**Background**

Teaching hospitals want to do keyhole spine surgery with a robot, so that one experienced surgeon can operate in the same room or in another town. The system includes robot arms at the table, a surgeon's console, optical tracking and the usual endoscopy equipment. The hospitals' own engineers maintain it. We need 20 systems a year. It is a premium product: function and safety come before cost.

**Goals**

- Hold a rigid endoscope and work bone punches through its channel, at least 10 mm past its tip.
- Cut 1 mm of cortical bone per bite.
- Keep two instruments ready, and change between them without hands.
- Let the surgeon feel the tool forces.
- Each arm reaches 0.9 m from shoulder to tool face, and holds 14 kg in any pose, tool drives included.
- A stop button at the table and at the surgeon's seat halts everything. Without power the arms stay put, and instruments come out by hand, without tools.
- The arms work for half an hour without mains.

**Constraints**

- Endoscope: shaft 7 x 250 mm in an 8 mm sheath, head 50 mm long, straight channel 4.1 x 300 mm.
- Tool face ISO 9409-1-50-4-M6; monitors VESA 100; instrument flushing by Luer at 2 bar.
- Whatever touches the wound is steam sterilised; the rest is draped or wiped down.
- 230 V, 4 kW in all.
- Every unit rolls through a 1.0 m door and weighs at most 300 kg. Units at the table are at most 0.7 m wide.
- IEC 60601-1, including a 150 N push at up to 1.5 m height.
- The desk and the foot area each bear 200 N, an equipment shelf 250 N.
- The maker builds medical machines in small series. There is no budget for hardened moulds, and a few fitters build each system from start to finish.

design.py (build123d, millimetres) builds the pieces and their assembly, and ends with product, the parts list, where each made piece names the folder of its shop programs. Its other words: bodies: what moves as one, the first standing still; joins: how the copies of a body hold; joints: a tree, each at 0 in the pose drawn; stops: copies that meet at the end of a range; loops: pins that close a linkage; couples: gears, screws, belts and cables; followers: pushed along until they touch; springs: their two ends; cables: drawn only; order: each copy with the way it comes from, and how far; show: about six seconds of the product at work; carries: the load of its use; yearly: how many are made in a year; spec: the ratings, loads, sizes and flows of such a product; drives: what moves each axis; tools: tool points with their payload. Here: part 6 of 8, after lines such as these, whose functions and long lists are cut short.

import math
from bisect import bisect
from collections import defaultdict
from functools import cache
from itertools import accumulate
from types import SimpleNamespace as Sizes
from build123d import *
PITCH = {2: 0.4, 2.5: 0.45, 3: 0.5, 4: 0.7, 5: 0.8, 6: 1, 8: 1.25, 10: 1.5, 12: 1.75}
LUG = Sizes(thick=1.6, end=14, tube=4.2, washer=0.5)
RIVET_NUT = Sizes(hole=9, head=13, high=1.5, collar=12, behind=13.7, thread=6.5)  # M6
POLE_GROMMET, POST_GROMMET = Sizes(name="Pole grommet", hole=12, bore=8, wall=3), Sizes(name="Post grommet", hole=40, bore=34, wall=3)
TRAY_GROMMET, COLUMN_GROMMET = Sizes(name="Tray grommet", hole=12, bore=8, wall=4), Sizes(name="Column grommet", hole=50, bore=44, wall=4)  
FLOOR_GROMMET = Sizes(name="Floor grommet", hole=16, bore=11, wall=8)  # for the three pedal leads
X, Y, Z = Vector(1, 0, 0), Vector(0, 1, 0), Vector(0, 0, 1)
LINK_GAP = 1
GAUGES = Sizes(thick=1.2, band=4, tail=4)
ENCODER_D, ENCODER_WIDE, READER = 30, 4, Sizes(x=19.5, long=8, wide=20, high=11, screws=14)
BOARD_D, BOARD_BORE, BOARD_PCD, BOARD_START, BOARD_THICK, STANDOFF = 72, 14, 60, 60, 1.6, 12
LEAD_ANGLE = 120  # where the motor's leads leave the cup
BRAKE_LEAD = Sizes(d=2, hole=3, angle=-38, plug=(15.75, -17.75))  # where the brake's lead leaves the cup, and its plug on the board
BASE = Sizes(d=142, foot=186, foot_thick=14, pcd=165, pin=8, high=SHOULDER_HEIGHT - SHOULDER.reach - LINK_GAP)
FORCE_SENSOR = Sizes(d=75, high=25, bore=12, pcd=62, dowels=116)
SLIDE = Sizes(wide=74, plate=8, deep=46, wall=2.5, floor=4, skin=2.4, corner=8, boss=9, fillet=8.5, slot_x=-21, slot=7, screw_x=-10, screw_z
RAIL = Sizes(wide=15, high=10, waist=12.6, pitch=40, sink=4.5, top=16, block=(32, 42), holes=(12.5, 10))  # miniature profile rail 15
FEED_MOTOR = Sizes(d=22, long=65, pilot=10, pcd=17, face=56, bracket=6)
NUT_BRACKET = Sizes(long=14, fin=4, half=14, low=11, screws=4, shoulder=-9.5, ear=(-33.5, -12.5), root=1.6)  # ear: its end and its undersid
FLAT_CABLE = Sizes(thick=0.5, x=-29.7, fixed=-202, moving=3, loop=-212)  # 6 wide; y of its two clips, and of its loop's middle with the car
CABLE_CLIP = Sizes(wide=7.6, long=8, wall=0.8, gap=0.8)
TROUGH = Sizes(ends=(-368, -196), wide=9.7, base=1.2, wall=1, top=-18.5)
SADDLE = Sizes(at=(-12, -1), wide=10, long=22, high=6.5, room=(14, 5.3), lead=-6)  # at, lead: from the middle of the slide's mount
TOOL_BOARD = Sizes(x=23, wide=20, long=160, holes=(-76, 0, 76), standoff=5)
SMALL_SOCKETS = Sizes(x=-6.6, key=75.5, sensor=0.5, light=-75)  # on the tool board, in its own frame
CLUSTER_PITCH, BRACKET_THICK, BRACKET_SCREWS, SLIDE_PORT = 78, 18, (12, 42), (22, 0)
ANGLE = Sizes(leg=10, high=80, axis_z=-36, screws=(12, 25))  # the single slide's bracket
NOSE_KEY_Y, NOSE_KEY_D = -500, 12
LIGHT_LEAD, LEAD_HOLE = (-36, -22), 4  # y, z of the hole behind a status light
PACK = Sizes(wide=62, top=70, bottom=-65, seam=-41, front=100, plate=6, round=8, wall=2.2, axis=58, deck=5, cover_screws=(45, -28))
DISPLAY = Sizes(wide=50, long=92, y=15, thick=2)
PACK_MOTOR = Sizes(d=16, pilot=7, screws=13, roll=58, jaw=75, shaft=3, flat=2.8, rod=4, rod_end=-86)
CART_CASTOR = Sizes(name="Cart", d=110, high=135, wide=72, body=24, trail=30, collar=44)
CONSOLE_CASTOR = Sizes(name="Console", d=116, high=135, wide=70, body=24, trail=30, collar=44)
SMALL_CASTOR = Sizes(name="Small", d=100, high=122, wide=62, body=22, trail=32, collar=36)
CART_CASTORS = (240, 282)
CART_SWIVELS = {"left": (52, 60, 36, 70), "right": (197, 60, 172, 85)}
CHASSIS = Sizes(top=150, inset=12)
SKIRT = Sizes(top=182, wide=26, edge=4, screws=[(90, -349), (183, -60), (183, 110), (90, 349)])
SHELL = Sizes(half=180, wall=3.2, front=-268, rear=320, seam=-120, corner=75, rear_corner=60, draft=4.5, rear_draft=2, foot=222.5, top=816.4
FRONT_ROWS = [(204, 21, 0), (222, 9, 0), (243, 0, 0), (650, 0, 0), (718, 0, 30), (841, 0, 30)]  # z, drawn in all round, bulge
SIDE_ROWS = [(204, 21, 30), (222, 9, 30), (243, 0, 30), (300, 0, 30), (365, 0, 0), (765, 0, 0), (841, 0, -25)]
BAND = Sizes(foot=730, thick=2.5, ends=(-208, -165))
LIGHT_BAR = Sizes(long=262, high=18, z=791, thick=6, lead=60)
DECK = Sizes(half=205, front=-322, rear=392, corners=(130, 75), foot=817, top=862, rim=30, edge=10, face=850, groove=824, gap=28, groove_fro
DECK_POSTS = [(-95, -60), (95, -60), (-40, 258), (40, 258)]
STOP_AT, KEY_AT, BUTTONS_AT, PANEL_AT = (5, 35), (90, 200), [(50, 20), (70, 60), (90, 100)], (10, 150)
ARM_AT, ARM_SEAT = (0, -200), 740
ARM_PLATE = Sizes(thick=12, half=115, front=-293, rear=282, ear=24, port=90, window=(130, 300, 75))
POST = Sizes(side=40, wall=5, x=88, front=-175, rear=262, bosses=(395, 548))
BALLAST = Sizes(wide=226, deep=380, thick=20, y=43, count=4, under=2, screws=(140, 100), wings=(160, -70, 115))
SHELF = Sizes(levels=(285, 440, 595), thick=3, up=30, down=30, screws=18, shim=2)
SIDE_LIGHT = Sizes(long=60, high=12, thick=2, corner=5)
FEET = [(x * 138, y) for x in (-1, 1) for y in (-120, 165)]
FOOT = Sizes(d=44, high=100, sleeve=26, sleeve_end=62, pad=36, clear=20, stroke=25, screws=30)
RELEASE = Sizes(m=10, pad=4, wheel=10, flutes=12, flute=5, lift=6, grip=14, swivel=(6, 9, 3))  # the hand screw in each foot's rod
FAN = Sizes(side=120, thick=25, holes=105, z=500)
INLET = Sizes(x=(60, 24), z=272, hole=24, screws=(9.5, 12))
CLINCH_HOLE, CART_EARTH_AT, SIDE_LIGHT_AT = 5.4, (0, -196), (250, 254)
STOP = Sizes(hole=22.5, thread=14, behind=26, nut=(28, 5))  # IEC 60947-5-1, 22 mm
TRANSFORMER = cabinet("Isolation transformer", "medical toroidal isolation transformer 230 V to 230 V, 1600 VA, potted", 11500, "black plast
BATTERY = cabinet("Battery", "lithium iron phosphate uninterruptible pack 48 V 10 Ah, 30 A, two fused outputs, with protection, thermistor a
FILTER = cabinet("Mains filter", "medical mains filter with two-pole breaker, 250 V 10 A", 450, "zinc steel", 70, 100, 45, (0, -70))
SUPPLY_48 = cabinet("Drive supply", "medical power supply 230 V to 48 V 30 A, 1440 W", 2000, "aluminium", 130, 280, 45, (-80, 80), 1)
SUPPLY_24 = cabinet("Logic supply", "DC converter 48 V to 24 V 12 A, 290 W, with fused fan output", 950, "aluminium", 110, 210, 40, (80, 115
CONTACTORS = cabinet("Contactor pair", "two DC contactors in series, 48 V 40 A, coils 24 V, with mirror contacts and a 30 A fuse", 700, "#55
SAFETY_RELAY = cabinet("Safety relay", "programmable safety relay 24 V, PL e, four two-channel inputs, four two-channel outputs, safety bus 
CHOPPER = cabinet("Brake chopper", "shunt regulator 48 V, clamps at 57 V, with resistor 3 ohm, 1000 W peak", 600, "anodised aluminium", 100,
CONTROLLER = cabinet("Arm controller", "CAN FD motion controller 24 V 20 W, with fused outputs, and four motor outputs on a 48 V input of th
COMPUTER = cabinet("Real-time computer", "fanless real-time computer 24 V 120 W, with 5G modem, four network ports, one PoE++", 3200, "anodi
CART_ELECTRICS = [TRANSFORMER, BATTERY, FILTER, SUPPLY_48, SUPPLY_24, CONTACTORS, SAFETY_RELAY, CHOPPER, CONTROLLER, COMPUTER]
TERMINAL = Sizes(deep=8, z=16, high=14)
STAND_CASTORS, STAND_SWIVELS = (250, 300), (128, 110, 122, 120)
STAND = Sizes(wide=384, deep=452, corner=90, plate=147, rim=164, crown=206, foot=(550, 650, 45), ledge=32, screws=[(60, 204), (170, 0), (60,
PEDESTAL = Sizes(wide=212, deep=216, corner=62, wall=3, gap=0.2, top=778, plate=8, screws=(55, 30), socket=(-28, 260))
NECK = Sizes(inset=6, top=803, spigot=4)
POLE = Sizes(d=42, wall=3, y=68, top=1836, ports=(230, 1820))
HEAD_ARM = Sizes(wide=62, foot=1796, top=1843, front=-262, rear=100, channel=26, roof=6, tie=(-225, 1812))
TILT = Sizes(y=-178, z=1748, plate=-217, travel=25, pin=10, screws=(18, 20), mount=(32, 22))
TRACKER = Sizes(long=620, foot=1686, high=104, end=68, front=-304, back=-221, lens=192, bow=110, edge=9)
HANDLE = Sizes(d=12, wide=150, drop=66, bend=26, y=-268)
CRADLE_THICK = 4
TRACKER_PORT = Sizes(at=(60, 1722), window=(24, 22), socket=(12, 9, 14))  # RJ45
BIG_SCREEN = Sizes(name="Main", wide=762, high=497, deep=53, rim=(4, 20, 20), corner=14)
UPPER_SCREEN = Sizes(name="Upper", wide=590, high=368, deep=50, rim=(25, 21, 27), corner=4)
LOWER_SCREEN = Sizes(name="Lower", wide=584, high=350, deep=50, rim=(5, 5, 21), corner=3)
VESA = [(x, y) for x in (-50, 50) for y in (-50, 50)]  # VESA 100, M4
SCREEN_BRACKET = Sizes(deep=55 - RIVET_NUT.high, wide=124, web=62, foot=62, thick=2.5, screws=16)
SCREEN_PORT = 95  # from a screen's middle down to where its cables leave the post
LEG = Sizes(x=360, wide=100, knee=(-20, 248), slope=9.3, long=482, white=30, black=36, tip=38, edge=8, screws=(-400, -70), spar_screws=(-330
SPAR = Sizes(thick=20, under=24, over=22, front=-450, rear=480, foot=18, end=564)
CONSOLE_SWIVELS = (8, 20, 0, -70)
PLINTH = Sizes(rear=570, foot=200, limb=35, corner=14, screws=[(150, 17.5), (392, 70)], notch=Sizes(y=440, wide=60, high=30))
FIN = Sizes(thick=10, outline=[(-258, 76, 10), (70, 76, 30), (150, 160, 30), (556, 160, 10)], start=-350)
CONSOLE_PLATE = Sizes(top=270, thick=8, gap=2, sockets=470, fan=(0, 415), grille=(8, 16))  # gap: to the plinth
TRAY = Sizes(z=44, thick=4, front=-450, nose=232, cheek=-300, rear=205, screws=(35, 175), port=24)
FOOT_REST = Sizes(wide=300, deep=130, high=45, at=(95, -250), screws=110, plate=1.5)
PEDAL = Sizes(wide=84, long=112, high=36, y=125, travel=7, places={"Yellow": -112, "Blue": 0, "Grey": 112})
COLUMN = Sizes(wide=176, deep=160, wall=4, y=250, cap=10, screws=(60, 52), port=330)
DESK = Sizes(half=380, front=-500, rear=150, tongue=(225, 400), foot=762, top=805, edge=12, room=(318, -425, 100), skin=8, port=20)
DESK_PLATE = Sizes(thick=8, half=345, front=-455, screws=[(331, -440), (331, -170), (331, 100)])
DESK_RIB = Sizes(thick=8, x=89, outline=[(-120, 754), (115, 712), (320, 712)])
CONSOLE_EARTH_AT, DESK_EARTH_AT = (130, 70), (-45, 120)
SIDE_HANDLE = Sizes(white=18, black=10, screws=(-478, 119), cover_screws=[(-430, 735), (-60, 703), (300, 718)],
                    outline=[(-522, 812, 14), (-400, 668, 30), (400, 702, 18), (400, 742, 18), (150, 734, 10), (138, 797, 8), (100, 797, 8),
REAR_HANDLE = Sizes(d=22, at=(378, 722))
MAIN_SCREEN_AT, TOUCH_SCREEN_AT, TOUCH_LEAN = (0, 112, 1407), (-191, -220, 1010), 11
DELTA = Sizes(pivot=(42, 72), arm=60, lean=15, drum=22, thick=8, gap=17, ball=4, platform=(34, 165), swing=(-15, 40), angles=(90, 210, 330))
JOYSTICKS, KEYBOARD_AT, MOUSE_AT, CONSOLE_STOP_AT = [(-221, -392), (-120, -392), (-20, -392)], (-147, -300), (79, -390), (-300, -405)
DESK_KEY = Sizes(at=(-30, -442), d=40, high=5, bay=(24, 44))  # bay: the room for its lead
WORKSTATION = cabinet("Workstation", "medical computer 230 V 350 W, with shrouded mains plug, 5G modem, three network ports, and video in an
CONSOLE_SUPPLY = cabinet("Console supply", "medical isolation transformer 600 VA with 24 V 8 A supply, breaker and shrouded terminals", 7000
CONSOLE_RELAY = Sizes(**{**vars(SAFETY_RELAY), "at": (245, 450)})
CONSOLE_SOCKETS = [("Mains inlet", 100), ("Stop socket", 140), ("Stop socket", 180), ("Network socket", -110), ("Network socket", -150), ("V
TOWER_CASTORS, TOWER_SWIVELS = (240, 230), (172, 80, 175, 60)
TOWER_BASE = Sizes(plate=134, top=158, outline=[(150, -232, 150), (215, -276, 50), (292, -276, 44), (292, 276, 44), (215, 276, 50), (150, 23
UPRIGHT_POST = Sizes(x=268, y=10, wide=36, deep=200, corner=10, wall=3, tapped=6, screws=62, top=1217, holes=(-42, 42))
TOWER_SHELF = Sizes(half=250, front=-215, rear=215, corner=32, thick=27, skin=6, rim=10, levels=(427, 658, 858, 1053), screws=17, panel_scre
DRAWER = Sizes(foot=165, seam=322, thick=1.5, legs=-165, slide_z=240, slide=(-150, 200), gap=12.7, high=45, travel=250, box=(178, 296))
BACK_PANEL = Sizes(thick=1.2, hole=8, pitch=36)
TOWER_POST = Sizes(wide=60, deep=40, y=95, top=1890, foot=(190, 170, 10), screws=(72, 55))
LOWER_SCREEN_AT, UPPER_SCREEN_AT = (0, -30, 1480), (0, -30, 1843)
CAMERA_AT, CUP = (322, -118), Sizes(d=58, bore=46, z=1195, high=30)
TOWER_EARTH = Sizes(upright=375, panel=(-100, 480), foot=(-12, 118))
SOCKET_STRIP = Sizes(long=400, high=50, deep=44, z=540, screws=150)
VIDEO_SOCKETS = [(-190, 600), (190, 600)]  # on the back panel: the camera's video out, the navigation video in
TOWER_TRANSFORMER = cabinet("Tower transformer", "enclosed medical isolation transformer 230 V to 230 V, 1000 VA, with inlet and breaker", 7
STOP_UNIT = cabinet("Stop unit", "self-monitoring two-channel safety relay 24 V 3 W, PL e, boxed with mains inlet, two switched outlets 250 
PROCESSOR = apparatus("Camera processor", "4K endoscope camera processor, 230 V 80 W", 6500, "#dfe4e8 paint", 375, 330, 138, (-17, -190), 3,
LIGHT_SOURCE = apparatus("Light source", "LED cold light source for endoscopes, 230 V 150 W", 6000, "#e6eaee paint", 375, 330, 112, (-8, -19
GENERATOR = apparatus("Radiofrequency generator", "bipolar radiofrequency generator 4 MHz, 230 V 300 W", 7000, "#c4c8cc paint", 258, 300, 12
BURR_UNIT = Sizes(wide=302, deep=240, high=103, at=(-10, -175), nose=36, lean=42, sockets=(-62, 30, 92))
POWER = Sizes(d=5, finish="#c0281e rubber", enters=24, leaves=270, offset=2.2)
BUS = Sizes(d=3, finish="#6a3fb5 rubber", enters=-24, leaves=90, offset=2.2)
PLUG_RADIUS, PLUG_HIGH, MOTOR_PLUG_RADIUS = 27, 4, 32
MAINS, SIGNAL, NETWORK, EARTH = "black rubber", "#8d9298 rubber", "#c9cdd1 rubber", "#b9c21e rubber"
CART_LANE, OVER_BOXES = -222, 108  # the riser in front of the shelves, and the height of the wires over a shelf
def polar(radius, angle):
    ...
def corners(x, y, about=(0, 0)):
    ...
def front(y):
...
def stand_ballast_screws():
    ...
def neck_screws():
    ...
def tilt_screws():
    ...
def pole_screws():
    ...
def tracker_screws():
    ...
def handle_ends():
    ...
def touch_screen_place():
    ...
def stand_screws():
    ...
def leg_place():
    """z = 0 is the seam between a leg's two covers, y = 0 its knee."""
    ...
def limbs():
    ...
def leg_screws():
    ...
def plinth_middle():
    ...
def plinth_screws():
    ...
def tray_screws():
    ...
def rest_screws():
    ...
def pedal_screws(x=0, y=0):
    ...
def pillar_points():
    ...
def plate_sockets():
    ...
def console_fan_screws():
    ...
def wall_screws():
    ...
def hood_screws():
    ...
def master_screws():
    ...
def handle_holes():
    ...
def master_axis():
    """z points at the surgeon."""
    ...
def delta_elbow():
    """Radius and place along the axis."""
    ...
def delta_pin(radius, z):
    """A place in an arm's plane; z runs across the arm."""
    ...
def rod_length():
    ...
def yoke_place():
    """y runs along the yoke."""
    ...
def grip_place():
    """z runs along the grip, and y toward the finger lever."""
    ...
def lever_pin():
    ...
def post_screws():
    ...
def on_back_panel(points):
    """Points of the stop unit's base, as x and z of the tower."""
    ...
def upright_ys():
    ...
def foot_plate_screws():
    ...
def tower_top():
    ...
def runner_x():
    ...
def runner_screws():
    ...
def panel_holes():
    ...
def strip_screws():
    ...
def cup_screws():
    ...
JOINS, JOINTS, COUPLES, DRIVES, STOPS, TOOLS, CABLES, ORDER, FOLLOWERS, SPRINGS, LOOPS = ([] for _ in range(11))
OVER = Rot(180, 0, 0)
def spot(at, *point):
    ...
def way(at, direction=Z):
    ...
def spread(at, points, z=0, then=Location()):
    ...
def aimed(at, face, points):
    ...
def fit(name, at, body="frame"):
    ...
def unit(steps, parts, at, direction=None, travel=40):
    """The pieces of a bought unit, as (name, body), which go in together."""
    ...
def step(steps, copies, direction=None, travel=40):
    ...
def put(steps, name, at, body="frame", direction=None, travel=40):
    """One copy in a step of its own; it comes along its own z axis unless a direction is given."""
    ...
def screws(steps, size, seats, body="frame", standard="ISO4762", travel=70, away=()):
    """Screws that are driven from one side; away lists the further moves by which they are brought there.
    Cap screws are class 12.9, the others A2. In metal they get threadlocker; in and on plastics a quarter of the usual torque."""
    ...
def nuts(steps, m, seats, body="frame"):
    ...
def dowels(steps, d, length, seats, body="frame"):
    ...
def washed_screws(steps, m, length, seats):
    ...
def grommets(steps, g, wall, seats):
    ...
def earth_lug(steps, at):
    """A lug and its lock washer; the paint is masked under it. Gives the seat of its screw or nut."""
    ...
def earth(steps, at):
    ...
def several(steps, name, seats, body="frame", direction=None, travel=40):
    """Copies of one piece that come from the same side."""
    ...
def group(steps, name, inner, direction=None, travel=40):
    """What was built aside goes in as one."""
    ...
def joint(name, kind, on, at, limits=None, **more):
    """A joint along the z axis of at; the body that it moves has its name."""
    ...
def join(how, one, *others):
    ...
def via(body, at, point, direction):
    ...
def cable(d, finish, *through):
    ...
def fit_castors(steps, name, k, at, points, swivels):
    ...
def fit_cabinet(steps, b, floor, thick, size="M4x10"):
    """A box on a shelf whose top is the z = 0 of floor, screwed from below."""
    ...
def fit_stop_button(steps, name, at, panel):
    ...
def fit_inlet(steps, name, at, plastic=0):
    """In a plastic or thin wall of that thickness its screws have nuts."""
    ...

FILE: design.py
def fit_fan(steps, name, hub):
    spins = joint(name + " fan", "hinge", "frame", hub)
    DRIVES.append({"joint": spins, "by": unit(steps, [("Fan frame", "frame"), ("Fan rotor", spins)], hub), "rated": 0.01, "peak": 0.02, "speed": 12000})


def cart_earth(at):
    return at * Pos(*CART_EARTH_AT, CHASSIS.top) * Rot(0, 0, -90)


def fit_cart(steps, name, at):
    """A cart with its arm base. Gives the arm's seat."""
    up, ahead, behind = way(at), way(at, -Y), way(at, Y)
    chassis = put(steps, "Chassis plate", at)
    posts = several(steps, "Frame post", spread(at, both_sides([(POST.x, POST.front), (POST.x, POST.rear)])))
    plate = put(steps, "Arm plate", at)
    join("weld", chassis, *posts)
    join("weld", plate, *posts)
    earth(steps, cart_earth(at))
    for k in range(BALLAST.count):
        put(steps, "Ballast plate", at * Pos(0, 0, CHASSIS.top + k * BALLAST.thick), direction=way(at, X), travel=300)
    screws(steps, "M10x90", spread(at, ballast_screws()[:2], CHASSIS.top + BALLAST.count * BALLAST.thick), travel=100)
    for k in range(1, BALLAST.under + 1):
        put(steps, "Ballast plate", at * Pos(0, 0, CART_CASTOR.high - k * BALLAST.thick), direction=way(at, -Z))
    screws(steps, "M10x55", spread(at, ballast_screws()[2:], CART_CASTOR.high - BALLAST.under * BALLAST.thick, OVER))
    for n, place in enumerate(spread(at, FEET), 1):
        lift = joint(f"{name} foot {n}", "slide", "frame", place * Pos(0, 0, FOOT.sleeve_end) * OVER, [0, FOOT.stroke])
        case, rod = unit(steps, [("Foot actuator", "frame"), ("Foot rod", lift)], place, travel=150)
        off, turns = (360 * travel / PITCH[RELEASE.m] for travel in (-RELEASE.grip - 1, RELEASE.lift))
        release = joint(f"{name} foot {n} release", "screw", lift, place * Pos(0, 0, rod_end()), [off, turns], pitch=PITCH[RELEASE.m], comes_out=True)
        wheel, _ = unit(steps, [("Foot screw", release), ("Foot pad", release)], place, way(at, -Z), 18)
        STOPS.append({"joint": release, "at": turns, "between": [wheel, rod]})
        DRIVES.append({"joint": lift, "by": [case, rod], "rated": 1500, "peak": 2000, "speed": 5})
    for hand in (1, -1):
        screws(steps, "M5x16", spread(at, [p for p in foot_screws() if hand * p[0] > 0], CHASSIS.top + 6), travel=25, away=[(way(at, hand * X), 200)])
    for hand, cover, place in ((1, "Right base cover", at), (-1, "Left base cover", at * Pos(0, 0, CHASSIS.top + SKIRT.top) * Rot(0, 180, 0))):
        skirt = put(steps, "Cart skirt", place, direction=way(at, hand * X), travel=280)
        screws(steps, "M5x30", spread(at, [(hand * x, y) for x, y in SKIRT.screws], CART_CASTOR.high, OVER))
        join("glue", skirt, put(steps, cover, at, direction=way(at, hand * X), travel=280))
    fit_castors(steps, name + " cart", CART_CASTOR, at, corners(*CART_CASTORS), CART_SWIVELS[name])

    seat = at * Pos(*ARM_AT, ARM_SEAT) * Rot(0, 0, 90)
    join("press", plate, *dowels(steps, BASE.pin, 20, spread(at, arm_screws(2, 90), ARM_SEAT - 10)))
    base = put(steps, "Arm base", seat)
    screws(steps, "M10x25", spread(at, arm_screws(), ARM_SEAT + BASE.foot_thick - 2))
    deck_steps, face = [], at * Pos(0, 0, DECK.face)
    deck = put(deck_steps, "Cart deck", at)
    join("glue", deck, put(deck_steps, "Cart liner", at, travel=45))
    fit_stop_button(deck_steps, name, face * Pos(*STOP_AT), DECK.skin)
    put(deck_steps, "Radio pod", face * Pos(*KEY_AT))
    several(deck_steps, "Push button", spread(face, BUTTONS_AT))
    put(deck_steps, "Status panel", face * Pos(*PANEL_AT))
    screws(deck_steps, "M4x12", spread(face, panel_screws(), -DECK.skin, OVER))
    several(steps, "Deck post", spread(at, DECK_POSTS, ARM_SEAT))
    group(steps, name + " deck", deck_steps, up, 130)
    join("press", base, put(steps, "Deck seal", face * Pos(*ARM_AT), travel=80))
    for points, side_way in ((DECK_POSTS[:2], X), (DECK_POSTS[2:], Y)):
        screws(steps, "M6x110", spread(at, points, ARM_SEAT - ARM_PLATE.thick, OVER), travel=120, away=[(way(at, side_way), 320)])

    for n, z in enumerate(SHELF.levels):
        shelf = []
        tray = put(shelf, "Cart shelf", at * Pos(0, 0, z))
        for hand in (1, -1) if n == 0 else ():
            seats = aimed(at, -hand * X, [(hand * (SHELL.half - SHELL.wall - SHELF.thick), y, z + SHELF.screws) for y in SHELL.screws])
            join("press", tray, *several(shelf, "Clinch nut", seats, travel=10))
        for b in CART_ELECTRICS:
            if b.shelf == n:
                fit_cabinet(shelf, b, at * Pos(0, 0, z), SHELF.thick)
        group(steps, f"{name} shelf {n + 1}", shelf, way(at, X), 400)
    back, fan_steps, (y0, y1) = POST.rear + POST.side / 2, [], shelf_ends()
    put(fan_steps, "Fan plate", at * front(back + 2).location)
    fit_fan(fan_steps, name, at * Pos(0, back, FAN.z) * Rot(90, 0, 0))
    screws(fan_steps, "M4x10", aimed(at, Y, [(x, back + 2, z) for x, z in fan_screws()]))
    group(steps, name + " fan plate", fan_steps, behind)
    rows = [both_sides([(POST.x, z - SHELF.screws)]) for z in SHELF.levels]
    for hand in (1, -1):
        several(steps, "Shelf shim", aimed(at, Y, [(hand * POST.x, y1, z - SHELF.screws) for z in SHELF.levels]), direction=way(at, hand * X), travel=200)
    for size, look, y, heights in (("M5x8", Y, back + 2, rows[1:]), ("M5x8", Y, y0 + SHELF.thick, rows), ("M5x10", -Y, y1 - SHELF.thick, rows)):
        screws(steps, size, aimed(at, look, [(x, y, z) for row in heights for x, z in row]))

    shell_steps, bosses = [], both_sides([(POST.x, z) for z in POST.bosses])
    shell = put(shell_steps, "Front shell", at)
    join("glue", shell, *several(shell_steps, "Shell boss", aimed(at, Y, [(x, SHELL.front + SHELL.wall, z) for x, z in bosses])))
    band = put(shell_steps, "Front band", at, direction=ahead, travel=150)
    join("glue", band, shell, put(shell_steps, "Light bar", at, direction=ahead))
    group(steps, name + " front shell", shell_steps, ahead, 200)
    for hand in (1, -1):
        screws(steps, "M5x16", aimed(at, Y, [(hand * POST.x, y0 - POST.side + POST.wall, z) for z in POST.bosses]), travel=105, away=[(way(at, hand * X), 200)])
    for hand, piece, inlets in ((1, "Right shell", ("Mains inlet", "Stop socket")), (-1, "Left shell", ("Network socket", "Network socket"))):
        shell_steps = []
        shell = put(shell_steps, piece, at)
        join("glue", shell, put(shell_steps, "Side light", at * Pos(hand * SHELL.half, *SIDE_LIGHT_AT) * Rot(90, hand * 90, 0)))
        for n, inlet in enumerate(inlets):
            fit_inlet(shell_steps, inlet, inlet_place(at, hand, n), SHELL.wall)
        join("glue", shell, put(shell_steps, "Inlet hood", inlet_place(at, hand, 0) * Pos(hand * (INLET.x[0] - INLET.x[1]) / 2, 0, 0), travel=10))
        if hand > 0:
            join("glue", shell, put(shell_steps, "Seam seal", at, direction=way(at, -X), travel=10))
        group(steps, f"{name} {piece.lower()}", shell_steps, way(at, hand * X), 200)
        screws(steps, "M4x10", aimed(at, hand * X, [(hand * SHELL.half, y, z) for y, z in shell_screws()]), standard="ISO7380")
    return seat


def inlet_place(at, hand, n):
    return at * rear_face(SIDE_ROWS[2][2], hand).location * Pos(-hand * INLET.x[n], INLET.z, 0)


def fit_tracker(steps, at):
    up = way(at)
    plate, pole = put(steps, "Stand plate", at), put(steps, "Stand pole", at * Pos(0, POLE.y, 0))
    join("weld", pole, plate, put(steps, "Pedestal plate", at, travel=1100))
    join("press", pole, put(steps, "Pole plug", at * Pos(0, POLE.y, SMALL_CASTOR.high + 3), direction=way(at, -Z), travel=20))
    ports = [at * Pos(0, POLE.y, z) * Rot(90, 0, 0) for z in POLE.ports]
    grommets(steps, POLE_GROMMET, pole, ports[:1])
    put(steps, "Pedestal", at, travel=1720)
    fit_inlet(steps, "Network socket", pedestal_socket(at))
    for half in (at, at * Rot(0, 0, 180)):
        skirt = put(steps, "Stand skirt", half, direction=way(half, X), travel=200)
        screws(steps, "M5x40", spread(half, STAND.screws, SMALL_CASTOR.high, OVER))
        join("glue", skirt, put(steps, "Stand cover", half, direction=way(half, X), travel=200))
    for k in range(1, BALLAST.under + 1):
        put(steps, "Ballast plate", at * Pos(0, -BALLAST.y, SMALL_CASTOR.high - k * BALLAST.thick), direction=way(at, -Z))
    screws(steps, "M10x55", spread(at, stand_ballast_screws(), SMALL_CASTOR.high - BALLAST.under * BALLAST.thick, OVER))
    fit_castors(steps, "tracker", SMALL_CASTOR, at, corners(*STAND_CASTORS), STAND_SWIVELS)
    put(steps, "Stand neck", at, travel=1100)
    deck = put(steps, "Stand deck", at, travel=1100)
    join("glue", deck, put(steps, "Stand liner", at, travel=45))
    washed_screws(steps, 6, 65, spread(at, neck_screws(), NECK.top + 24))
    grommets(steps, POLE_GROMMET, pole, ports[1:])

    head, tilt = [], joint("tracker tilt", "hinge", "frame", at * Pos(0, TILT.y, TILT.z) * Rot(0, 90, 0), [0, TILT.travel])
    put(head, "Head arm", at)
    JOINTS[-1]["holds_by"] = unit(head, [("Tilt head base", "frame"), ("Tilt head plate", tilt)], at, way(at, -Z))
    (base, plate), pin = JOINTS[-1]["holds_by"], put(head, "Tilt stop pin", at * Pos(-12, TILT.y, TILT.z + TILT.pin) * Rot(0, 90, 0), direction=way(at, X), travel=30)
    join("press", base, pin)
    STOPS.extend({"joint": tilt, "at": angle, "between": [plate, pin]} for angle in (0, TILT.travel))
    screws(head, "M4x12", spread(at, tilt_screws(), HEAD_ARM.foot - 5, OVER), travel=14)
    group(steps, "tracker head", head, up, 60)
    screws(steps, "M6x10", aimed(at, Y, [(x, POLE.y + POLE.d / 2 + 10, z) for x, _, z in pole_screws()]), standard="ISO4026")
    bar = []
    put(bar, "Tracker cradle", at, tilt)
    put(bar, "Tracker handle", at * Pos(0, HANDLE.y, TRACKER.foot - CRADLE_THICK), tilt, way(at, -Z))
    screws(bar, "M4x12", spread(at, handle_ends(), TRACKER.foot), tilt, "ISO10642")
    unit(bar, [(name, tilt) for name in ("Tracker", "Tracker windows", "Tracker fascia")], at, way(at, -Y), 80)
    group(steps, "tracker bar", bar, way(at, -Y), 100)
    screws(steps, "M4x16", aimed(at, Y, [(x, TILT.plate + 5, z) for x, z in tracker_screws()]), tilt)


def pedestal_socket(at):
    return at * Pos(PEDESTAL.socket[0], PEDESTAL.deep / 2, PEDESTAL.socket[1]) * Rot(-90, 0, 180)


def fit_screen(steps, s, at, post):
    """A screen on its bracket; the post stands behind it."""
    back, holes = at * Pos(0, 0, -s.deep), [(0, k * SCREEN_BRACKET.screws) for k in (-1, 1)]
    wall = back * Pos(0, 0, -SCREEN_BRACKET.deep - RIVET_NUT.high)
    join("stake", post, *several(steps, "Rivet nut", spread(wall, holes), travel=20))
    grommets(steps, POST_GROMMET, post, spread(wall, [(0, -SCREEN_PORT)]))
    put(steps, "Screen bracket", back)
    screws(steps, "M6x20", spread(back, holes, SCREEN_BRACKET.thick - SCREEN_BRACKET.deep))
    unit(steps, [(f"{s.name} screen", "frame"), (f"{s.name} screen glass", "frame"), *[("Camera bar", "frame")] * (s is BIG_SCREEN)], at)
    screws(steps, "M4x10", spread(back, VESA, -SCREEN_BRACKET.thick, OVER), travel=30)


def console_earths(at):
    return at * Pos(*CONSOLE_EARTH_AT, CONSOLE_PLATE.top), at * Pos(*DESK_EARTH_AT, DESK.foot + DESK_PLATE.thick) * Rot(0, 0, 90)

def fit_console_base(steps, at):
    up, down, flat = way(at), way(at, -Z), side(0).location
    plate = put(steps, "Console plate", at)
    join("weld", plate, *several(steps, "Console spar", spread(at, both_sides([(LEG.x, 0)]))))
    column = put(steps, "Console column", at * Pos(0, COLUMN.y, 0))
    join("weld", column, plate, put(steps, "Column cap", at * Pos(0, COLUMN.y, 0)))
    grommets(steps, COLUMN_GROMMET, column, aimed(at, -Y, [(0, COLUMN.y - COLUMN.deep / 2, COLUMN.port)]))
    grommets(steps, FLOOR_GROMMET, plate, spread(at, [(0, COLUMN.y)], CONSOLE_PLATE.top - CONSOLE_PLATE.thick, OVER))
    earth(steps, console_earths(at)[0])
    for b in (WORKSTATION, CONSOLE_SUPPLY, CONSOLE_RELAY):
        fit_cabinet(steps, b, at * Pos(0, 0, CONSOLE_PLATE.top), CONSOLE_PLATE.thick, "M4x14")
    fit_fan(steps, "console", at * Pos(*CONSOLE_PLATE.fan, CONSOLE_PLATE.top))
    screws(steps, "M4x14", spread(at, console_fan_screws(), CONSOLE_PLATE.top - CONSOLE_PLATE.thick, OVER), travel=20)
    for (name, _), place in zip(CONSOLE_SOCKETS, spread(at, plate_sockets(), CONSOLE_PLATE.top - CONSOLE_PLATE.thick, OVER)):
        fit_inlet(steps, name, place)

    tray, floor = [], at * Pos(0, 0, TRAY.z + TRAY.thick)
    grommets(tray, TRAY_GROMMET, put(tray, "Pedal tray", at), aimed(at, Y, [(x, TRAY.rear, TRAY.z + TRAY.port) for x in PEDAL.places.values()]))
    join("glue", put(tray, "Foot rest", floor * Pos(*FOOT_REST.at)), put(tray, "Foot plate", floor * Pos(*FOOT_REST.at, FOOT_REST.high)))
    screws(tray, "M5x16", spread(at, rest_screws(), TRAY.z, OVER), standard="ISO7380")
    for colour, x in PEDAL.places.items():
        place = floor * Pos(x, PEDAL.y, 0)
        pressed = joint(colour.lower() + " pedal", "hinge", "frame", place * Pos(0, PEDAL.long / 2 - 14, 20) * Rot(0, 90, 0), [0, PEDAL.travel])
        JOINTS[-1]["holds_by"] = unit(tray, [(f"{colour} pedal base", "frame"), (f"{colour} pedal", pressed)], place)
        screws(tray, "M5x10", spread(place, pedal_screws(), -TRAY.thick, OVER), standard="ISO7380")

    for hand in (1, -1):
        half, leg = at * Pos(0, plinth_middle(), 0) * Rot(0, 0, 90 - 90 * hand) * Pos(0, -plinth_middle(), 0), at * Pos(hand * LEG.x, 0, 0) * leg_place()
        skirt = put(steps, "Console skirt", half, direction=down, travel=120)
        screws(steps, "M5x30", spread(half, [(LEG.x, y) for y in limbs()], PLINTH.foot, OVER))
        put(steps, "Console plinth", half, travel=60)
        screws(steps, "M5x60", spread(half, plinth_screws(), PLINTH.foot, OVER))
        cover = put(steps, "Lower leg cover", leg, direction=down, travel=60)
        screws(steps, "M5x12", spread(leg, [(0, y) for y in LEG.spar_screws], -LEG.white, OVER), standard="ISO7380")
        put(steps, "Upper leg cover", leg)
        screws(steps, "M5x40", spread(leg, leg_screws(), -LEG.white, OVER), standard="ISO7380")
        fin = put(steps, "Console fin", at * Pos(hand * (LEG.x + (LEG.wide - FIN.thick) / 2 - 2) - FIN.thick / 2, 0, 0) * flat, direction=way(at, hand * X))
        join("glue", fin, skirt, cover)
    fit_castors(steps, "console", CONSOLE_CASTOR, at, [(k * LEG.x, y) for k in (-1, 1) for y in (SPAR.front, SPAR.rear)], CONSOLE_SWIVELS)

    shell = []
    join("glue", put(shell, "Console body", at), *several(shell, "Body pillar", spread(at, pillar_points(), CONSOLE_PLATE.top), direction=down, travel=300))
    group(steps, "console body", shell, up, 520)
    screws(steps, "M6x20", spread(at, pillar_points(), CONSOLE_PLATE.top - CONSOLE_PLATE.thick, OVER), travel=270)
    group(steps, "pedal tray", tray, down, 220)
    for hand in (1, -1):
        seats = aimed(at, -hand * X, [(hand * (LEG.x - SPAR.thick / 2 - TRAY.thick), y, z) for y, z in tray_screws()])
        screws(steps, "M8x20", seats, travel=120, away=[(down, 110), (way(at, -Y), 720)])


def fit_master(steps, at):
    """Three driven arms move the platform, a wrist of three hinges carries the grip, and the finger lever is driven."""
    (out, ahead), (inner, end), base = delta_elbow(), DELTA.platform, fit("Master base", at)
    parts, balls = [base], []
    for n, angle in enumerate(DELTA.angles, 1):
        place = at * master_axis() * Rot(0, 0, angle)
        swings = joint(f"master arm {n}", "hinge", "frame", place * delta_pin(*DELTA.pivot), list(DELTA.swing))
        parts.append(fit("Master arm", place, swings))
        DRIVES.append({"joint": swings, "by": [base, parts[-1]], "rated": 0.7, "peak": 1.2, "speed": 300})
        for letter, k in (("a", -1), ("b", 1)):
            rod = place * delta_pin(out, ahead) * Pos(0, 0, k * DELTA.gap) * Rot(0, 0, math.degrees(math.atan2(end - ahead, inner - out)))
            follows = joint(f"master rod {n}{letter}", "ball", swings, rod)
            parts.append(fit("Master rod", rod, follows))
            balls.append((follows, rod * Pos(rod_length(), 0, 0)))
    platform = joint("master platform", "ball", *balls[0])
    LOOPS.extend({"between": [rod, platform], "at": spot(ball, 0, 0, 0), "axis": way(ball), "type": "ball"} for rod, ball in balls[1:])
    parts.append(fit("Master stem", at, platform))
    body = platform
    for name, piece, hinge, limits in (("twist", "Master yoke", yoke_place(), [-90, 90]), ("yaw", "Master drum", yoke_place() * Rot(-90, 0, 0), [-25, 70]), ("pitch", "Master grip", grip_place(), [-70, 70])):
        body = joint("master " + name, "hinge", body, at * hinge, limits)
        parts.append(fit(piece, at, body))
        JOINTS[-1]["holds_by"] = parts[-2:]
    parts.append(fit("Master lever", at, joint("master pinch", "hinge", body, at * lever_pin(), [0, 25])))
    DRIVES.append({"joint": "master pinch", "by": parts[-2:], "rated": 0.3, "peak": 0.4, "speed": 300})
    step(steps, parts, way(at), 260)


def fit_console(steps, at):
    up, down, under = way(at), way(at, -Z), DESK.top - DESK.skin
    fit_console_base(steps, at)
    carrier, desk_steps, top = [], [], at * Pos(0, 0, DESK.top)
    plate, post = put(carrier, "Desk plate", at), put(carrier, "Console post", at * Pos(0, COLUMN.y, 0))
    join("weld", plate, post, *several(carrier, "Desk rib", [at * side(x).location for x in (DESK_RIB.x, -DESK_RIB.x - DESK_RIB.thick)], direction=down))
    earth(carrier, console_earths(at)[1])
    join("glue", plate, put(carrier, "Desk shroud", at, direction=down))
    fit_stop_button(carrier, "console", at * Pos(*CONSOLE_STOP_AT, DESK.foot) * OVER, DESK_PLATE.thick)
    group(steps, "desk carrier", carrier, up, 80)
    screws(steps, "M8x20", spread(at, corners(*COLUMN.screws, (0, COLUMN.y)), DESK.foot + DESK_PLATE.thick))

    desk = put(desk_steps, "Desk", at)
    put(desk_steps, "Back wall", at)
    join("glue", desk, put(desk_steps, "Bay mat", top, travel=260), put(desk_steps, "Desk key", top * Pos(*DESK_KEY.at), travel=10))
    fit_master(desk_steps, at)
    hood = []
    join("press", put(hood, "Master hood", at), *several(hood, "Hood insert", spread(top, hood_screws(), 0, OVER), travel=15))
    group(desk_steps, "hood", hood, up, 270)
    face = at * touch_screen_place()
    step(desk_steps, [fit("Touch screen stand", at), fit("Touch screen", face), fit("Touch screen glass", face)], up, 40)
    screws(desk_steps, "M5x20", spread(at, wall_screws(), under, OVER))
    screws(desk_steps, "M5x16", spread(at, hood_screws() + master_screws() + stand_screws(), under, OVER))
    for n, place in enumerate(spread(top, JOYSTICKS), 1):
        lever = joint(f"joystick {n}", "hinge", "frame", place * Pos(0, 0, 8) * Rot(0, 90, 0), [-12, 12])
        JOINTS[-1]["holds_by"] = unit(desk_steps, [("Joystick base", "frame"), ("Joystick knob", lever)], place)
    for hand in (1, -1):
        core_at = at * Pos(hand * (DESK.half + SIDE_HANDLE.black / 2) - SIDE_HANDLE.black / 2, 0, 0) * side(0).location
        put(desk_steps, "Handle core", core_at, direction=way(at, hand * X))
        screws(desk_steps, "M6x25", aimed(at, hand * X, [(hand * (DESK.half + SIDE_HANDLE.black), y, z) for y, z in handle_holes()]), standard="ISO10642")
        join("glue", desk, put(desk_steps, "Side light", at * Pos(hand * DESK.half, 0, (DESK.foot + DESK.top) / 2) * Rot(90, hand * 90, 0)))
        edge = at * Pos(hand * (DESK.half + SIDE_LIGHT.thick / 2) - SIDE_LIGHT.thick / 2, 0, (DESK.foot + DESK.top) / 2) * side(0).location
        join("glue", desk, put(desk_steps, "Desk strip", edge, direction=way(at, hand * X)))
    group(steps, "desk", desk_steps, up, 720)
    screws(steps, "M6x20", spread(at, both_sides(DESK_PLATE.screws), DESK.foot, OVER), standard="ISO7380", travel=90, away=[(way(at, -Y), 700)])
    put(steps, "Rear handle", at * Pos(0, *REAR_HANDLE.at) * Rot(0, 90, 0), direction=way(at, Y), travel=200)
    for hand in (1, -1):
        outward, x = way(at, hand * X), hand * (DESK.half + SIDE_HANDLE.black)
        screws(steps, "M6x25", aimed(at, hand * X, [(x, *REAR_HANDLE.at)]), standard="ISO10642")
        put(steps, "Handle cover" if hand > 0 else "Left handle cover", at * Pos(x, 0, 0) * side(0).location, direction=outward)
        screws(steps, "M4x20", aimed(at, -hand * X, [(hand * DESK.half, y, z) for y, z in SIDE_HANDLE.cover_screws]), standard="ISO10642", travel=30, away=[(way(at, -Y), 900)])
    fit_screen(steps, BIG_SCREEN, at * Pos(*MAIN_SCREEN_AT) * Rot(90, 0, 0), post)
    for name, point in (("Keyboard", KEYBOARD_AT), ("Mouse", MOUSE_AT)):
        join("rests", put(steps, name, top * Pos(*point), travel=25), desk)


def apparatus_place(at, a):
    return at * Pos(*a.at, TOWER_SHELF.levels[getattr(a, "shelf", 0)])


def tower_earths(at):
    """The lugs on both uprights, on the back panel and under the post's foot; each points at its wire."""
    inner, (x, z) = TOWER_SHELF.half - DRAWER.thick, TOWER_EARTH.panel
    uprights = [at * Plane((k * inner, UPRIGHT_POST.y, TOWER_EARTH.upright), x_dir=Y, z_dir=-k * X).location for k in (1, -1)]
    return *uprights, at * Plane((x, TOWER_SHELF.rear, z), x_dir=Z, z_dir=-Y).location, at * Plane((*TOWER_EARTH.foot, tower_top()), x_dir=Y, z_dir=-Z).location


def fit_drawer(steps, at):
    inner = TOWER_SHELF.half - DRAWER.thick
    pull = joint("drawer", "slide", "frame", at * Pos(inner - DRAWER.gap / 2, 0, DRAWER.slide_z) * Rot(90, 0, 0), [0, DRAWER.travel])
    for hand in (1, -1):
        inward = way(at, -hand * X)
        put(steps, "Drawer side", at * Pos(hand * (inner + DRAWER.thick / 2) - DRAWER.thick / 2, 0, 0) * side(0).location, direction=inward)
        JOINTS[-1]["holds_by"] = unit(steps, [("Drawer rail", "frame"), ("Drawer runner", pull)], at * Pos(hand * inner, 0, DRAWER.slide_z) * Rot(0, 90 - 90 * hand, 0), inward)
        screws(steps, "M5x10", aimed(at, -hand * X, [(hand * (inner - 1.5), y, DRAWER.slide_z) for y in upright_ys()]), standard="ISO7380")
    drawer = []
    panel = put(drawer, "Drawer front", at, pull)
    join("weld", panel, put(drawer, "Drawer box", at, pull, way(at, Y)))
    join("glue", panel, put(drawer, "Drawer grip", at, pull, way(at, Y)))
    group(steps, "drawer", drawer, way(at, -Y), 430)
    put(steps, "Drawer fascia", at, direction=way(at, -Y), travel=430)
    for hand in (1, -1):
        screws(steps, "M4x6", aimed(at, -hand * X, [(hand * (runner_x() - DRAWER.thick), y, z) for y, z in runner_screws()]), pull, "ISO7380")
        screws(steps, "M5x10", aimed(at, -hand * X, [(hand * inner, y, DRAWER.seam + 35) for y in upright_ys()]), standard="ISO7380")


def fit_tower(steps, at):
    up, ahead, s = way(at), way(at, -Y), TOWER_SHELF
    put(steps, "Tower plate", at)
    fit_cabinet(steps, TOWER_TRANSFORMER, at * Pos(0, 0, SMALL_CASTOR.high) * OVER, TOWER_BASE.plate - SMALL_CASTOR.high, "M4x20")
    put(steps, "Tower base", at)
    several(steps, "Tower upright", [at * Pos(k * UPRIGHT_POST.x, UPRIGHT_POST.y, 0) * Rot(0, 0, 90 - 90 * k) for k in (1, -1)])
    screws(steps, "M8x55", spread(at, post_screws(), SMALL_CASTOR.high, OVER))
    fit_castors(steps, "tower", SMALL_CASTOR, at, corners(*TOWER_CASTORS), TOWER_SWIVELS)
    fit_drawer(steps, at)
    *on_uprights, on_panel, on_foot = tower_earths(at)
    for place in on_uprights:
        earth(steps, place)
    shelves = []
    for z in s.levels:
        shelves.append(put(steps, "Tower shelf", at * Pos(0, 0, z), direction=ahead, travel=330))
        for hand in (1, -1):
            screws(steps, "M5x16", aimed(at, -hand * X, [(hand * (s.half - s.rim), y, z - s.screws) for y in upright_ys()]), travel=60, away=[(way(at, -Z), 40), (way(at, Y), 330)])
    put(steps, "Tower top", at)
    washed_screws(steps, 8, 40, spread(at, post_screws(), tower_top() - 12))
    back, outside = [], s.rear + BACK_PANEL.thick
    put(back, "Back panel", at * front(outside).location)
    put(back, "Socket strip", at * Pos(0, s.rear, SOCKET_STRIP.z) * Rot(90, 0, 0))
    screws(back, "M4x8", aimed(at, Y, [(x, outside, z) for x, z in strip_screws()]), standard="ISO7380")
    put(back, "Stop unit", at * Pos(STOP_UNIT.at[0], s.rear, STOP_UNIT.at[1]) * Rot(90, 0, 0) * Rot(0, 0, -90))
    screws(back, "M4x8", aimed(at, Y, [(x, outside, z) for x, z in on_back_panel(cabinet_holes(STOP_UNIT))]), standard="ISO7380")
    screws(back, "M4x8", [on_panel * Pos(0, 0, -BACK_PANEL.thick) * OVER], standard="ISO7380")
    nuts(back, 4, [earth_lug(back, on_panel)])
    for x, z in VIDEO_SOCKETS:
        fit_inlet(back, "Video socket", at * Pos(x, outside, z) * Rot(-90, 0, 180), BACK_PANEL.thick)
    group(steps, "back panel", back, way(at, Y), 60)
    screws(steps, "M4x10", aimed(at, Y, [(x, outside, z) for x, z in panel_holes()]), standard="ISO7380")
    stand = []
    foot, post = put(stand, "Tower post foot", at), put(stand, "Tower post", at * Pos(0, TOWER_POST.y, 0))
    join("weld", foot, post)
    earth(stand, on_foot)
    group(steps, "screen stand", stand, up)
    screws(steps, "M6x25", spread(at, foot_plate_screws(), tower_top() + TOWER_POST.foot[2]), standard="ISO7380")
    for screen, point in ((LOWER_SCREEN, LOWER_SCREEN_AT), (UPPER_SCREEN, UPPER_SCREEN_AT)):
        fit_screen(steps, screen, at * Pos(*point) * Rot(90, 0, 0), post)
    holder = put(steps, "Camera holder", at, direction=way(at, -Z))
    screws(steps, "M4x14", spread(at, cup_screws(), UPRIGHT_POST.top - 6, OVER))
    join("rests", unit(steps, [("Camera head", "frame"), ("Camera coupler", "frame")], at * Pos(*CAMERA_AT, CUP.z + 3), travel=60)[0], holder)
    for a in (PROCESSOR, LIGHT_SOURCE, GENERATOR):
        parts = [a.name, a.name + " front", *["Generator keys"] * (a is GENERATOR)]
        join("rests", unit(steps, [(name, "frame") for name in parts], apparatus_place(at, a), ahead, 360)[0], shelves[a.shelf])
    join("rests", unit(steps, [("Burr unit", "frame"), ("Burr unit front", "frame")], apparatus_place(at, BURR_UNIT), ahead, 290)[0], shelves[0])


# ================================================================ Cables
def along(body, at, *points):
    """Points with their directions, as x, y, z, dx, dy, dz."""
    return [via(body, at, point[:3], point[3:]) for point in points]


def backward(points):
    return [[body, point, [-part for part in direction]] for body, point, direction in reversed(points)]


def into_lug(at):
    return along("frame", at, (LUG.end + 8, 0, LUG.tube / 2, -1, 0, 0), (LUG.end, 0, LUG.tube / 2, -1, 0, 0))


def board_face(j):
    return j.back - STANDOFF - BOARD_THICK - PLUG_HIGH


def through_joint(a, line):
    """From the board's outgoing plug round into the cable tube, and through it."""
    turned, z, middle = a.at * Rot(0, 0, line.leaves), board_face(a.j), (PLUG_RADIUS + line.offset) / 2
    return along(a.on, turned, (PLUG_RADIUS, 0, z, 0, 0, -1), (middle, 0, z - middle + line.offset, -1, 0, 0), (line.offset, 0, z, 0, 0, 1)) + \
        along(a.moves, turned, (line.offset, 0, a.j.tube_top, 0, 0, 1))


def into_roll_joint(a, line, lean=0):
    return along(a.on, a.at, (*polar(PLUG_RADIUS, line.enters), board_face(a.j), 0, lean, 1))


def wire_arm(joints):
    for a in joints:
        j, front_face = a.j, a.j.back - STANDOFF
        shift = MOTOR_PLUG_RADIUS - j.lead_r
        cable(min(j.lead - 1.5, 4), MAINS, *along(a.on, a.at * Rot(0, 0, LEAD_ANGLE), (j.lead_r, 0, j.stack_foot - j.winding, 0, 0, -1), (j.lead_r, 0, j.back, 0, 0, -1),
                                                  (MOTOR_PLUG_RADIUS, 0, front_face, 2 * shift * STANDOFF, 0, shift ** 2 - STANDOFF ** 2)))
        cable(1.5, SIGNAL, *along(a.on, a.at, (READER.x + READER.long / 2, 0, j.back - 4, 1, 0, 0), (READER.x + 12, 0, front_face, 0, 0, -1)))
        r, rim, (x, y) = j.brake_lead_r, BOARD_D / 2 + BRAKE_LEAD.d, BRAKE_LEAD.plug
        cable(BRAKE_LEAD.d, POWER.finish, *along(a.on, a.at * Rot(0, 0, BRAKE_LEAD.angle), (j.brake_d / 2, 0, j.floor + 8, 1, 0, -1), (r, 0, j.floor + 1, 0, 0, -1), (r, 0, j.back, 0, 0, -1),
                                                 (rim, 0, front_face, 0, 0, -1), (rim - 7, 0, board_face(j) - 7, -1, 0, 0)), *along(a.on, a.at, (x, y, board_face(j), 0, 0, 1)))
        cable(1.5, SIGNAL, *along(a.moves, a.at, (-14, 0, j.top + GAUGES.thick, 0, 0, 1), (-14, 0, j.tube_top - 2.5, 0, 0, 1), (-8.8, 0, j.tube_top + 2.7, 1, 0, 0), (-3.6, 0, j.tube_top - 2.5, 0, 0, -1)),
              *along(a.on, a.at, (-3.6, 0, board_face(j), 0, 0, -1), (-10, 0, board_face(j) - 6.4, -1, 0, 0), (-16.4, 0, board_face(j), 0, 0, 1)))
    for a, b in zip(joints, joints[1:]):
        k = a.shape
        for line in (POWER, BUS):
            x, across = polar(PLUG_RADIUS, line.enters)
            if k.drives:
                beside, z = max(cup_profile(b.j)[1][0], BOARD_D / 2 + 2) + 7, board_face(b.j)
                start, depth = k.reach + LINK_GAP - a.j.tube_top, z + 14
                way_on = along(b.on, b.at, ((start + beside) / 2, across / 2, (depth - k.face) / 2, beside - start, 0, 1.2 * depth), (beside, across, depth, 0, 0, -1),
                               (beside - 14, across, z, -1, 0, 0), (x, across, z, -1, 0, 0))
            else:
                y, z = k.face + LINK_GAP - a.j.tube_top - 17, -across / 3
                way_on = along(b.on, a.link, (17, y, z, 1, 0, 0), (k.barrel.r - 14, y, z - 4, 1, 0, -0.1)) + into_roll_joint(b, line, 0.6)
            cable(line.d, line.finish, *through_joint(a, line), *way_on)


def board_plug(slide, y, direction=(0, 0, -1), x=0):
    return along(slide.on, slide.at, (TOOL_BOARD.x + x, slide.s.board_y + y, -SLIDE.plate - TOOL_BOARD.standoff - BOARD_THICK - PLUG_HIGH, *direction))


def under_saddle(slide, y, d):
    """Along the floor of the short slide, across the nut bracket's track."""
    y, z = slide.s.mount_y + y, SLIDE.floor - SLIDE.deep + d / 2 + 0.1
    return along(slide.on, slide.at, (SADDLE.at[0] - SADDLE.wide / 2, y, z, 1, 0, 0), (SLIDE.screw_x + NUT_BRACKET.half, y, z, 1, 0, 0))


def flat_cable(slide):
    """From the board across the floor, through the fixed clip, round the rolling loop, through the clip on the nut bracket, and out by the slot."""
    f, half, inside = FLAT_CABLE, CABLE_CLIP.long / 2, CABLE_CLIP.wall + CABLE_CLIP.gap / 2
    low, high, slot = SLIDE.floor - SLIDE.deep + TROUGH.base + inside, NUT_BRACKET.ear[1] - inside, SLIDE.slot_x
    radius, across = (high - low) / 2, f.fixed + 14
    cable(f.thick, "#c8862a plastic", *board_plug(slide, 58, (0, 1, -1)),
          *along(slide.on, slide.at, (20, f.fixed, low, -0.3, 1, 0), (8, across, low, -1, 0, 0), (f.x + 10, across, low, -1, 0, 0), (f.x, f.fixed + half, low, 0, -1, 0),
                 (f.x, f.loop, low, 0, -1, 0), (f.x, f.loop - radius, low + radius, 0, 0, 1), (f.x, f.loop, high, 0, 1, 0)),
          *along(slide.feed, slide.home, (f.x, f.moving - half, high, 0, 1, 0), (f.x, f.moving + half, high, 0, 1, 0), (slot - 4, 12, high, 1, 0, 0), (slot, 12, high + 4, 0, 0, 1),
                 (slot, 12, RAIL.top + 14, 0, 0, 1), (-10, 32, PACK.axis, 1, 0, 0.3)))


def wire_tools(last, face, slides):
    middle = slides[len(slides) // 2]
    s, port = middle.s, SLIDE_PORT[0]
    for line, y in ((POWER, 2.2), (BUS, -2.2)):
        if s.nose:
            way_on = along(last.moves, middle.at, (0, s.mount_y + y, -SLIDE.deep - BRACKET_THICK - 3, 0, 0, 1), (port / 2, s.mount_y + y, -SLIDE.deep - 7, 1, 0, 0.7),
                           (port, s.mount_y + y, 8 - SLIDE.deep, 0, 0, 1)) + board_plug(middle, 3 * y - 15, (0, 0, 1))
        else:
            way_on = along(last.moves, middle.at, (-SLIDE.wide / 2 - ANGLE.leg, s.mount_y + y, ANGLE.axis_z, 1, 0, 0), (SLIDE.wall - SLIDE.wide / 2, s.mount_y + y, ANGLE.axis_z, 1, 0, 0)) + \
                under_saddle(middle, y, line.d) + board_plug(middle, 3 * y - 40, (0.3, 0.8, 1))
        cable(line.d, line.finish, *through_joint(last, line), *way_on)
    if s.nose:
        y, z, bore = s.mount_y - 6.5, -SLIDE.deep - 6, FORCE_SENSOR.bore / 2 - 0.7
        cable(1.5, SIGNAL, *along(last.moves, middle.at, (-bore, s.mount_y, -SLIDE.deep - BRACKET_THICK - 3, 0, 0, 1), (6, y, z, 1, 0, 0), (port + CLUSTER_PITCH - 6, y, z, 1, 0, 0),
                                  (port + CLUSTER_PITCH, y, -SLIDE.deep, 0, 0, 1)), *board_plug(slides[-1], -SMALL_SOCKETS.sensor, (0, 0, 1), SMALL_SOCKETS.x))
    else:
        z, bore = ANGLE.axis_z - 3.8, FORCE_SENSOR.bore / 2 - 0.7
        cable(1.5, SIGNAL, *along(last.moves, middle.at, (-SLIDE.wide / 2 - ANGLE.leg - 5, s.mount_y, ANGLE.axis_z - bore, 1, 0, 0), (-SLIDE.wide / 2, s.mount_y, z, 1, 0, 0), (SLIDE.wall - SLIDE.wide / 2, s.mount_y, z, 1, 0, 0)),
              *under_saddle(middle, SADDLE.lead, 1.5), *along(last.moves, middle.at, (TOOL_BOARD.x, s.mount_y + 10, z, 0, 1, 0), (TOOL_BOARD.x, s.board_y - 16, z, 0, 1, 0)),
              *board_plug(middle, -SMALL_SOCKETS.sensor, (0, 0, 1), SMALL_SOCKETS.x))
    for slide in slides:
        tail, floor = thread_ends(slide.s)[1] - FEED_MOTOR.face - FEED_MOTOR.long + 10, SLIDE.floor - SLIDE.deep
        if slide is not middle:
            hand = 1 if slide is slides[-1] else -1
            y = s.mount_y + 5 * hand
            cable(3, MAINS, *board_plug(middle, -15 + 12 * hand), *along(slide.on, middle.at, (port, y, floor, 0, 0, -1), (port + 11 * hand, y, floor - 11, hand, 0, 0),
                                                                        (port + (CLUSTER_PITCH - 11) * hand, y, floor - 11, hand, 0, 0), (port + CLUSTER_PITCH * hand, y, floor, 0, 0, 1)), *board_plug(slide, -15, (0, 0, 1)))
        cable(3, MAINS, *along(slide.on, slide.at, (SLIDE.screw_x + FEED_MOTOR.d / 2, tail, SLIDE.screw_z, 1, 0, 0), (17, tail + 16, SLIDE.screw_z - 2, 0, 1, 0)), *board_plug(slide, -66, (0, 1, 0)))
        for (x, y), hand in zip(switch_points(slide.s), (1, -1)):
            cable(1.5, SIGNAL, *along(slide.on, slide.at, (x + 3, y, -12, 1, 0, 0), (x + 9, y - 8 * hand, -20, 0, -hand, -0.3)), *board_plug(slide, 37 * hand, (0, -hand, 0)))
        for finish, k in ((POWER.finish, 1), (MAINS, -1)) if slide.light else ():
            y, z, hand, lane = LIGHT_LEAD[0], LIGHT_LEAD[1] + 0.7 * k, slide.light, TOOL_BOARD.x - 6
            cable(1, finish, *along(slide.on, slide.at, (hand * SLIDE.wide / 2, y, z, -hand, 0, 0), (lane + 8 * hand, y, z, -hand, 0, 0), (lane, y - 10, z - 2, 0, -1, 0)), *board_plug(slide, 1.25 * k - SMALL_SOCKETS.light, (0, -1, 0), SMALL_SOCKETS.x))
        if s.nose:
            slot = SLIDE.slot_x
            cable(2, SIGNAL, *along(slide.on, slide.at, (0, NOSE_KEY_Y, -1.5, 0, 0, -1), (0, NOSE_KEY_Y, -SLIDE.plate, 0, 0, -1), (8, NOSE_KEY_Y, -16, 1, 0, 0), (20, NOSE_KEY_Y + 14, -26, 0, 1, 0)),
                  *board_plug(slide, -SMALL_SOCKETS.key, (0, 1, 0.3), SMALL_SOCKETS.x))
            flat_cable(slide)
            for z, length in ((PACK.axis, PACK_MOTOR.jaw), (pinion_z(), PACK_MOTOR.roll)):
                end = PACK.seam + PACK.deck + length
                cable(2, SIGNAL, *along(slide.feed, slide.home, (slot, 12, RAIL.top + 14, 0, 0, 1), (-18, end - 6, z - 8, 0, 0.3, 1), (-PACK_MOTOR.d / 2, end - 4, z, 1, 0, 0)))
            cable(1.5, SIGNAL, *along(slide.feed, slide.home, (slot, 12, RAIL.top + 14, 0, 0, 1), (0, 54, 55, 1, 0.2, 1), (15, DISPLAY.y + 30, PACK.front - 12, 0, 0, 1), (15, DISPLAY.y + 30, PACK.front - 1.2, 0, 0, 1)))


def terminal(b, x, floor):
    return b.at[0] + x, b.at[1] - b.deep / 2 - TERMINAL.deep, floor + TERMINAL.z


def to_riser(at, b, x, lane):
    """From a terminal in the cart to the front edge of its shelf."""
    x, y, z = terminal(b, x, SHELF.levels[b.shelf])
    if y < -100:
        return along("frame", at, (x, y, z, 0, -1, 0), (x, CART_LANE + 28, z, 0, -1, 0)), z
    high = z - TERMINAL.z + OVER_BOXES
    return along("frame", at, (x, y, z, 0, -1, 0), (x, y - 21, z + 21, 0, 0, 1), ((x + lane) / 2, y - 21, high - 28, (lane - x) / 100, 0, 1), (lane, y - 52, high, 0, -1, 0), (lane, CART_LANE + 28, high, 0, -1, 0)), high

def wire_cart(at, first):
    def run(*points):
        return along("frame", at, *points)

    def link(d, finish, a, xa, b, xb, lane):
        (out, z0), (back, z1) = to_riser(at, a, xa, lane), to_riser(at, b, xb, lane + 8)
        hand = math.copysign(1, z1 - z0)
        cable(d, finish, *out, *run((lane, CART_LANE, z0 + 28 * hand, 0, 0, hand), (lane + 8, CART_LANE, z1 - 28 * hand, 0, 0, hand)), *backward(back))

    def rising(b, x, *points):
        x, y, z = terminal(b, x, SHELF.levels[b.shelf])
        return run((x, y, z, 0, -1, 0), (x, y - 16, z + 16, 0, 0, 1), *points)

    def under_shelves(b, x, lane, *points):
        out, z = to_riser(at, b, x, lane)
        return out + run((lane, CART_LANE - 14, z - 30, 0, 0, -1), (lane, CART_LANE - 14, 268, 0, 0, -1), (lane, CART_LANE + 16, 238, 0, 1, 0), (lane, -140, 238, 0, 1, 0), *points)

    for row in ((6, MAINS, FILTER, -12, TRANSFORMER, 30, -52), (6, MAINS, TRANSFORMER, 50, SUPPLY_48, 25, -40), (6, POWER.finish, SUPPLY_48, 45, BATTERY, -50, 40),
                (6, POWER.finish, BATTERY, -38, CONTACTORS, 8, 48), (4, POWER.finish, BATTERY, -57, SUPPLY_24, -35, 27), (5, POWER.finish, CONTACTORS, 1, CHOPPER, -25, 56),
                (4, POWER.finish, CONTACTORS, -16, CONTROLLER, 3, -22),
                (4, POWER.finish, SUPPLY_24, -22, CONTROLLER, 58, 20), (4, POWER.finish, SUPPLY_24, -10, COMPUTER, -55, 32), (3, POWER.finish, SUPPLY_24, -28, SAFETY_RELAY, 15, 4),
                (3, SIGNAL, SAFETY_RELAY, -6, CONTACTORS, -28, -10), (3, SIGNAL, SAFETY_RELAY, -21, CONTROLLER, 30, -56), (4, NETWORK, SAFETY_RELAY, 21, COMPUTER, -50, 12)):
        link(*row)
    (x0, y, z), (x1, _, _) = terminal(CONTROLLER, 60, SHELF.levels[2]), terminal(COMPUTER, -60, SHELF.levels[2])
    cable(4, NETWORK, *run((x0, y, z, 0, -1, 0), (0, y - 25, z, 1, 0, 0), (x1, y, z, 0, 1, 0)))
    for d, finish, hand, n, b, x in ((6, MAINS, 1, 0, FILTER, 12), (5, SIGNAL, 1, 1, SAFETY_RELAY, -15), (5, NETWORK, -1, 0, COMPUTER, -45), (5, NETWORK, -1, 1, COMPUTER, -39)):
        cable(d, finish, *under_shelves(b, x, (22 - 8 * n) * hand, (hand * (45 - 24 * n), 240, 238, 0, 1, 0)), *along("frame", inlet_place(at, hand, n), (0, 0, -22, 0, 0, 1)))
    cable(3, EARTH, *to_riser(at, FILTER, 0, 0)[0], *run((0, CART_LANE - 8, 270, 0, 0, -1), (0, CART_LANE - 8, CHASSIS.top + 14, 0, 0, -1)), *into_lug(cart_earth(at)))
    for hand in (1, -1):
        y, z = SIDE_LIGHT_AT
        cable(4, SIGNAL, *under_shelves(CONTROLLER, -12 + 6 * hand, 60 * hand, (70 * hand, y - 65, 238, 0, 1, 0), (125 * hand, y - 28, 238, hand, 0, 0), (166 * hand, y, z - 2, hand, 0, 0.3), (SHELL.half * hand, y, z, hand, 0, 0)))
    for n, (x, y) in enumerate(FEET):
        cable(3, MAINS, *under_shelves(CONTROLLER, 10 + 6 * n, math.copysign(30 + 4 * n, x), (math.copysign(abs(x) - FOOT.d / 2, x), y, 238, x, 0, 0)))
    for line, b, x in ((POWER, CONTACTORS, -5), (BUS, CONTROLLER, 45)):
        lane = 5 * line.enters / abs(line.enters)
        out, z = to_riser(at, b, x, 30 if line is POWER else -30)
        cable(line.d, line.finish, *out, *run((4 * lane, CART_LANE + 6, z + 24, 0, 0, 1), (2 * lane, ARM_AT[1] - 8, ARM_SEAT + 20, 0, 0, 1)), *into_roll_joint(first, line))
    under = DECK.face - DECK.skin
    for b, x, (u, v), z in ((CONTROLLER, 52, PANEL_AT, DECK.face), (COMPUTER, -35, KEY_AT, DECK.face - 16), (CONTROLLER, 36, BUTTONS_AT[2], DECK.face - 22)):
        cable(3, SIGNAL, *rising(b, x, (b.at[0] / 3, -10, ARM_SEAT - 10, 0, 0, 1), (u, v, under - 45, 0, 0.2, 1), (u, v, z, 0, 0, 1)))
    ends = [(STOP_AT[0] + x, STOP_AT[1], DECK.face - STOP.behind) for x in (-3, 3)] + [(*point, DECK.face - 22) for point in BUTTONS_AT[:2]]
    for n, end in enumerate(ends):
        x = SAFETY_RELAY.at[0] + 4 * n - 2
        cable(3, SIGNAL, *rising(SAFETY_RELAY, 4 * n - 2, (x, -135, ARM_SEAT - 35, 0, 1, 0.3), (x + 10, -50, ARM_SEAT - 14, 0, 1, 1), (*end, 0, 0.3, 1)))
    glow = SHELL.front - FRONT_ROWS[-1][2]
    cable(3, SIGNAL, *rising(COMPUTER, -25, (55, -30, ARM_SEAT, 0, 0, 1), (85, -95, LIGHT_BAR.z, 0.4, -1, 0), (98, -200, LIGHT_BAR.z, 0, -1, 0), (LIGHT_BAR.lead, glow + 14, LIGHT_BAR.z, 0, -1, 0),
                             (LIGHT_BAR.lead, glow - BAND.thick, LIGHT_BAR.z, 0, -1, 0)))
    cable(3, SIGNAL, *rising(SUPPLY_24, -42, (20, 30, FAN.z + 45, -0.2, 1, 0), (0, POST.rear + POST.side / 2 - FAN.thick, FAN.z + FAN.side / 2 - 1, 0, 1, 0)))


def wire_tracker(at):
    def run(*points):
        return along("frame", at, *points)

    (x, z), (low, top), plug = PEDESTAL.socket, POLE.ports, TRACKER_PORT.at
    cable(5, NETWORK, *along("frame", pedestal_socket(at), (0, 0, -22, 0, 0, -1)),
          *run((x - 6, 25, z - 5, 0, -1, -0.3), (x / 2 - 3, 5, low + 8, 1, 0, -0.5), (0, 25, low, 0, 1, 0), (0, POLE.y - 16, low, 0, 1, 0), (0, POLE.y + 4, low + 20, 0, 0, 1),
               (0, POLE.y + 4, top - 20, 0, 0, 1), (0, POLE.y - 16, top, 0, -1, 0), (0, TILT.y + 75, top, 0, -1, 0), (0, TILT.y + 45, HEAD_ARM.foot - 20, 0, 0, -1)),
          *along("tracker tilt", at, (35, TILT.y + 35, plug[1] + 4, 1, -0.7, -0.3), (plug[0], TILT.y - 12, plug[1], 0, -1, 0), (plug[0], TRACKER.back - TRACKER_PORT.socket[2], plug[1], 0, -1, 0)))
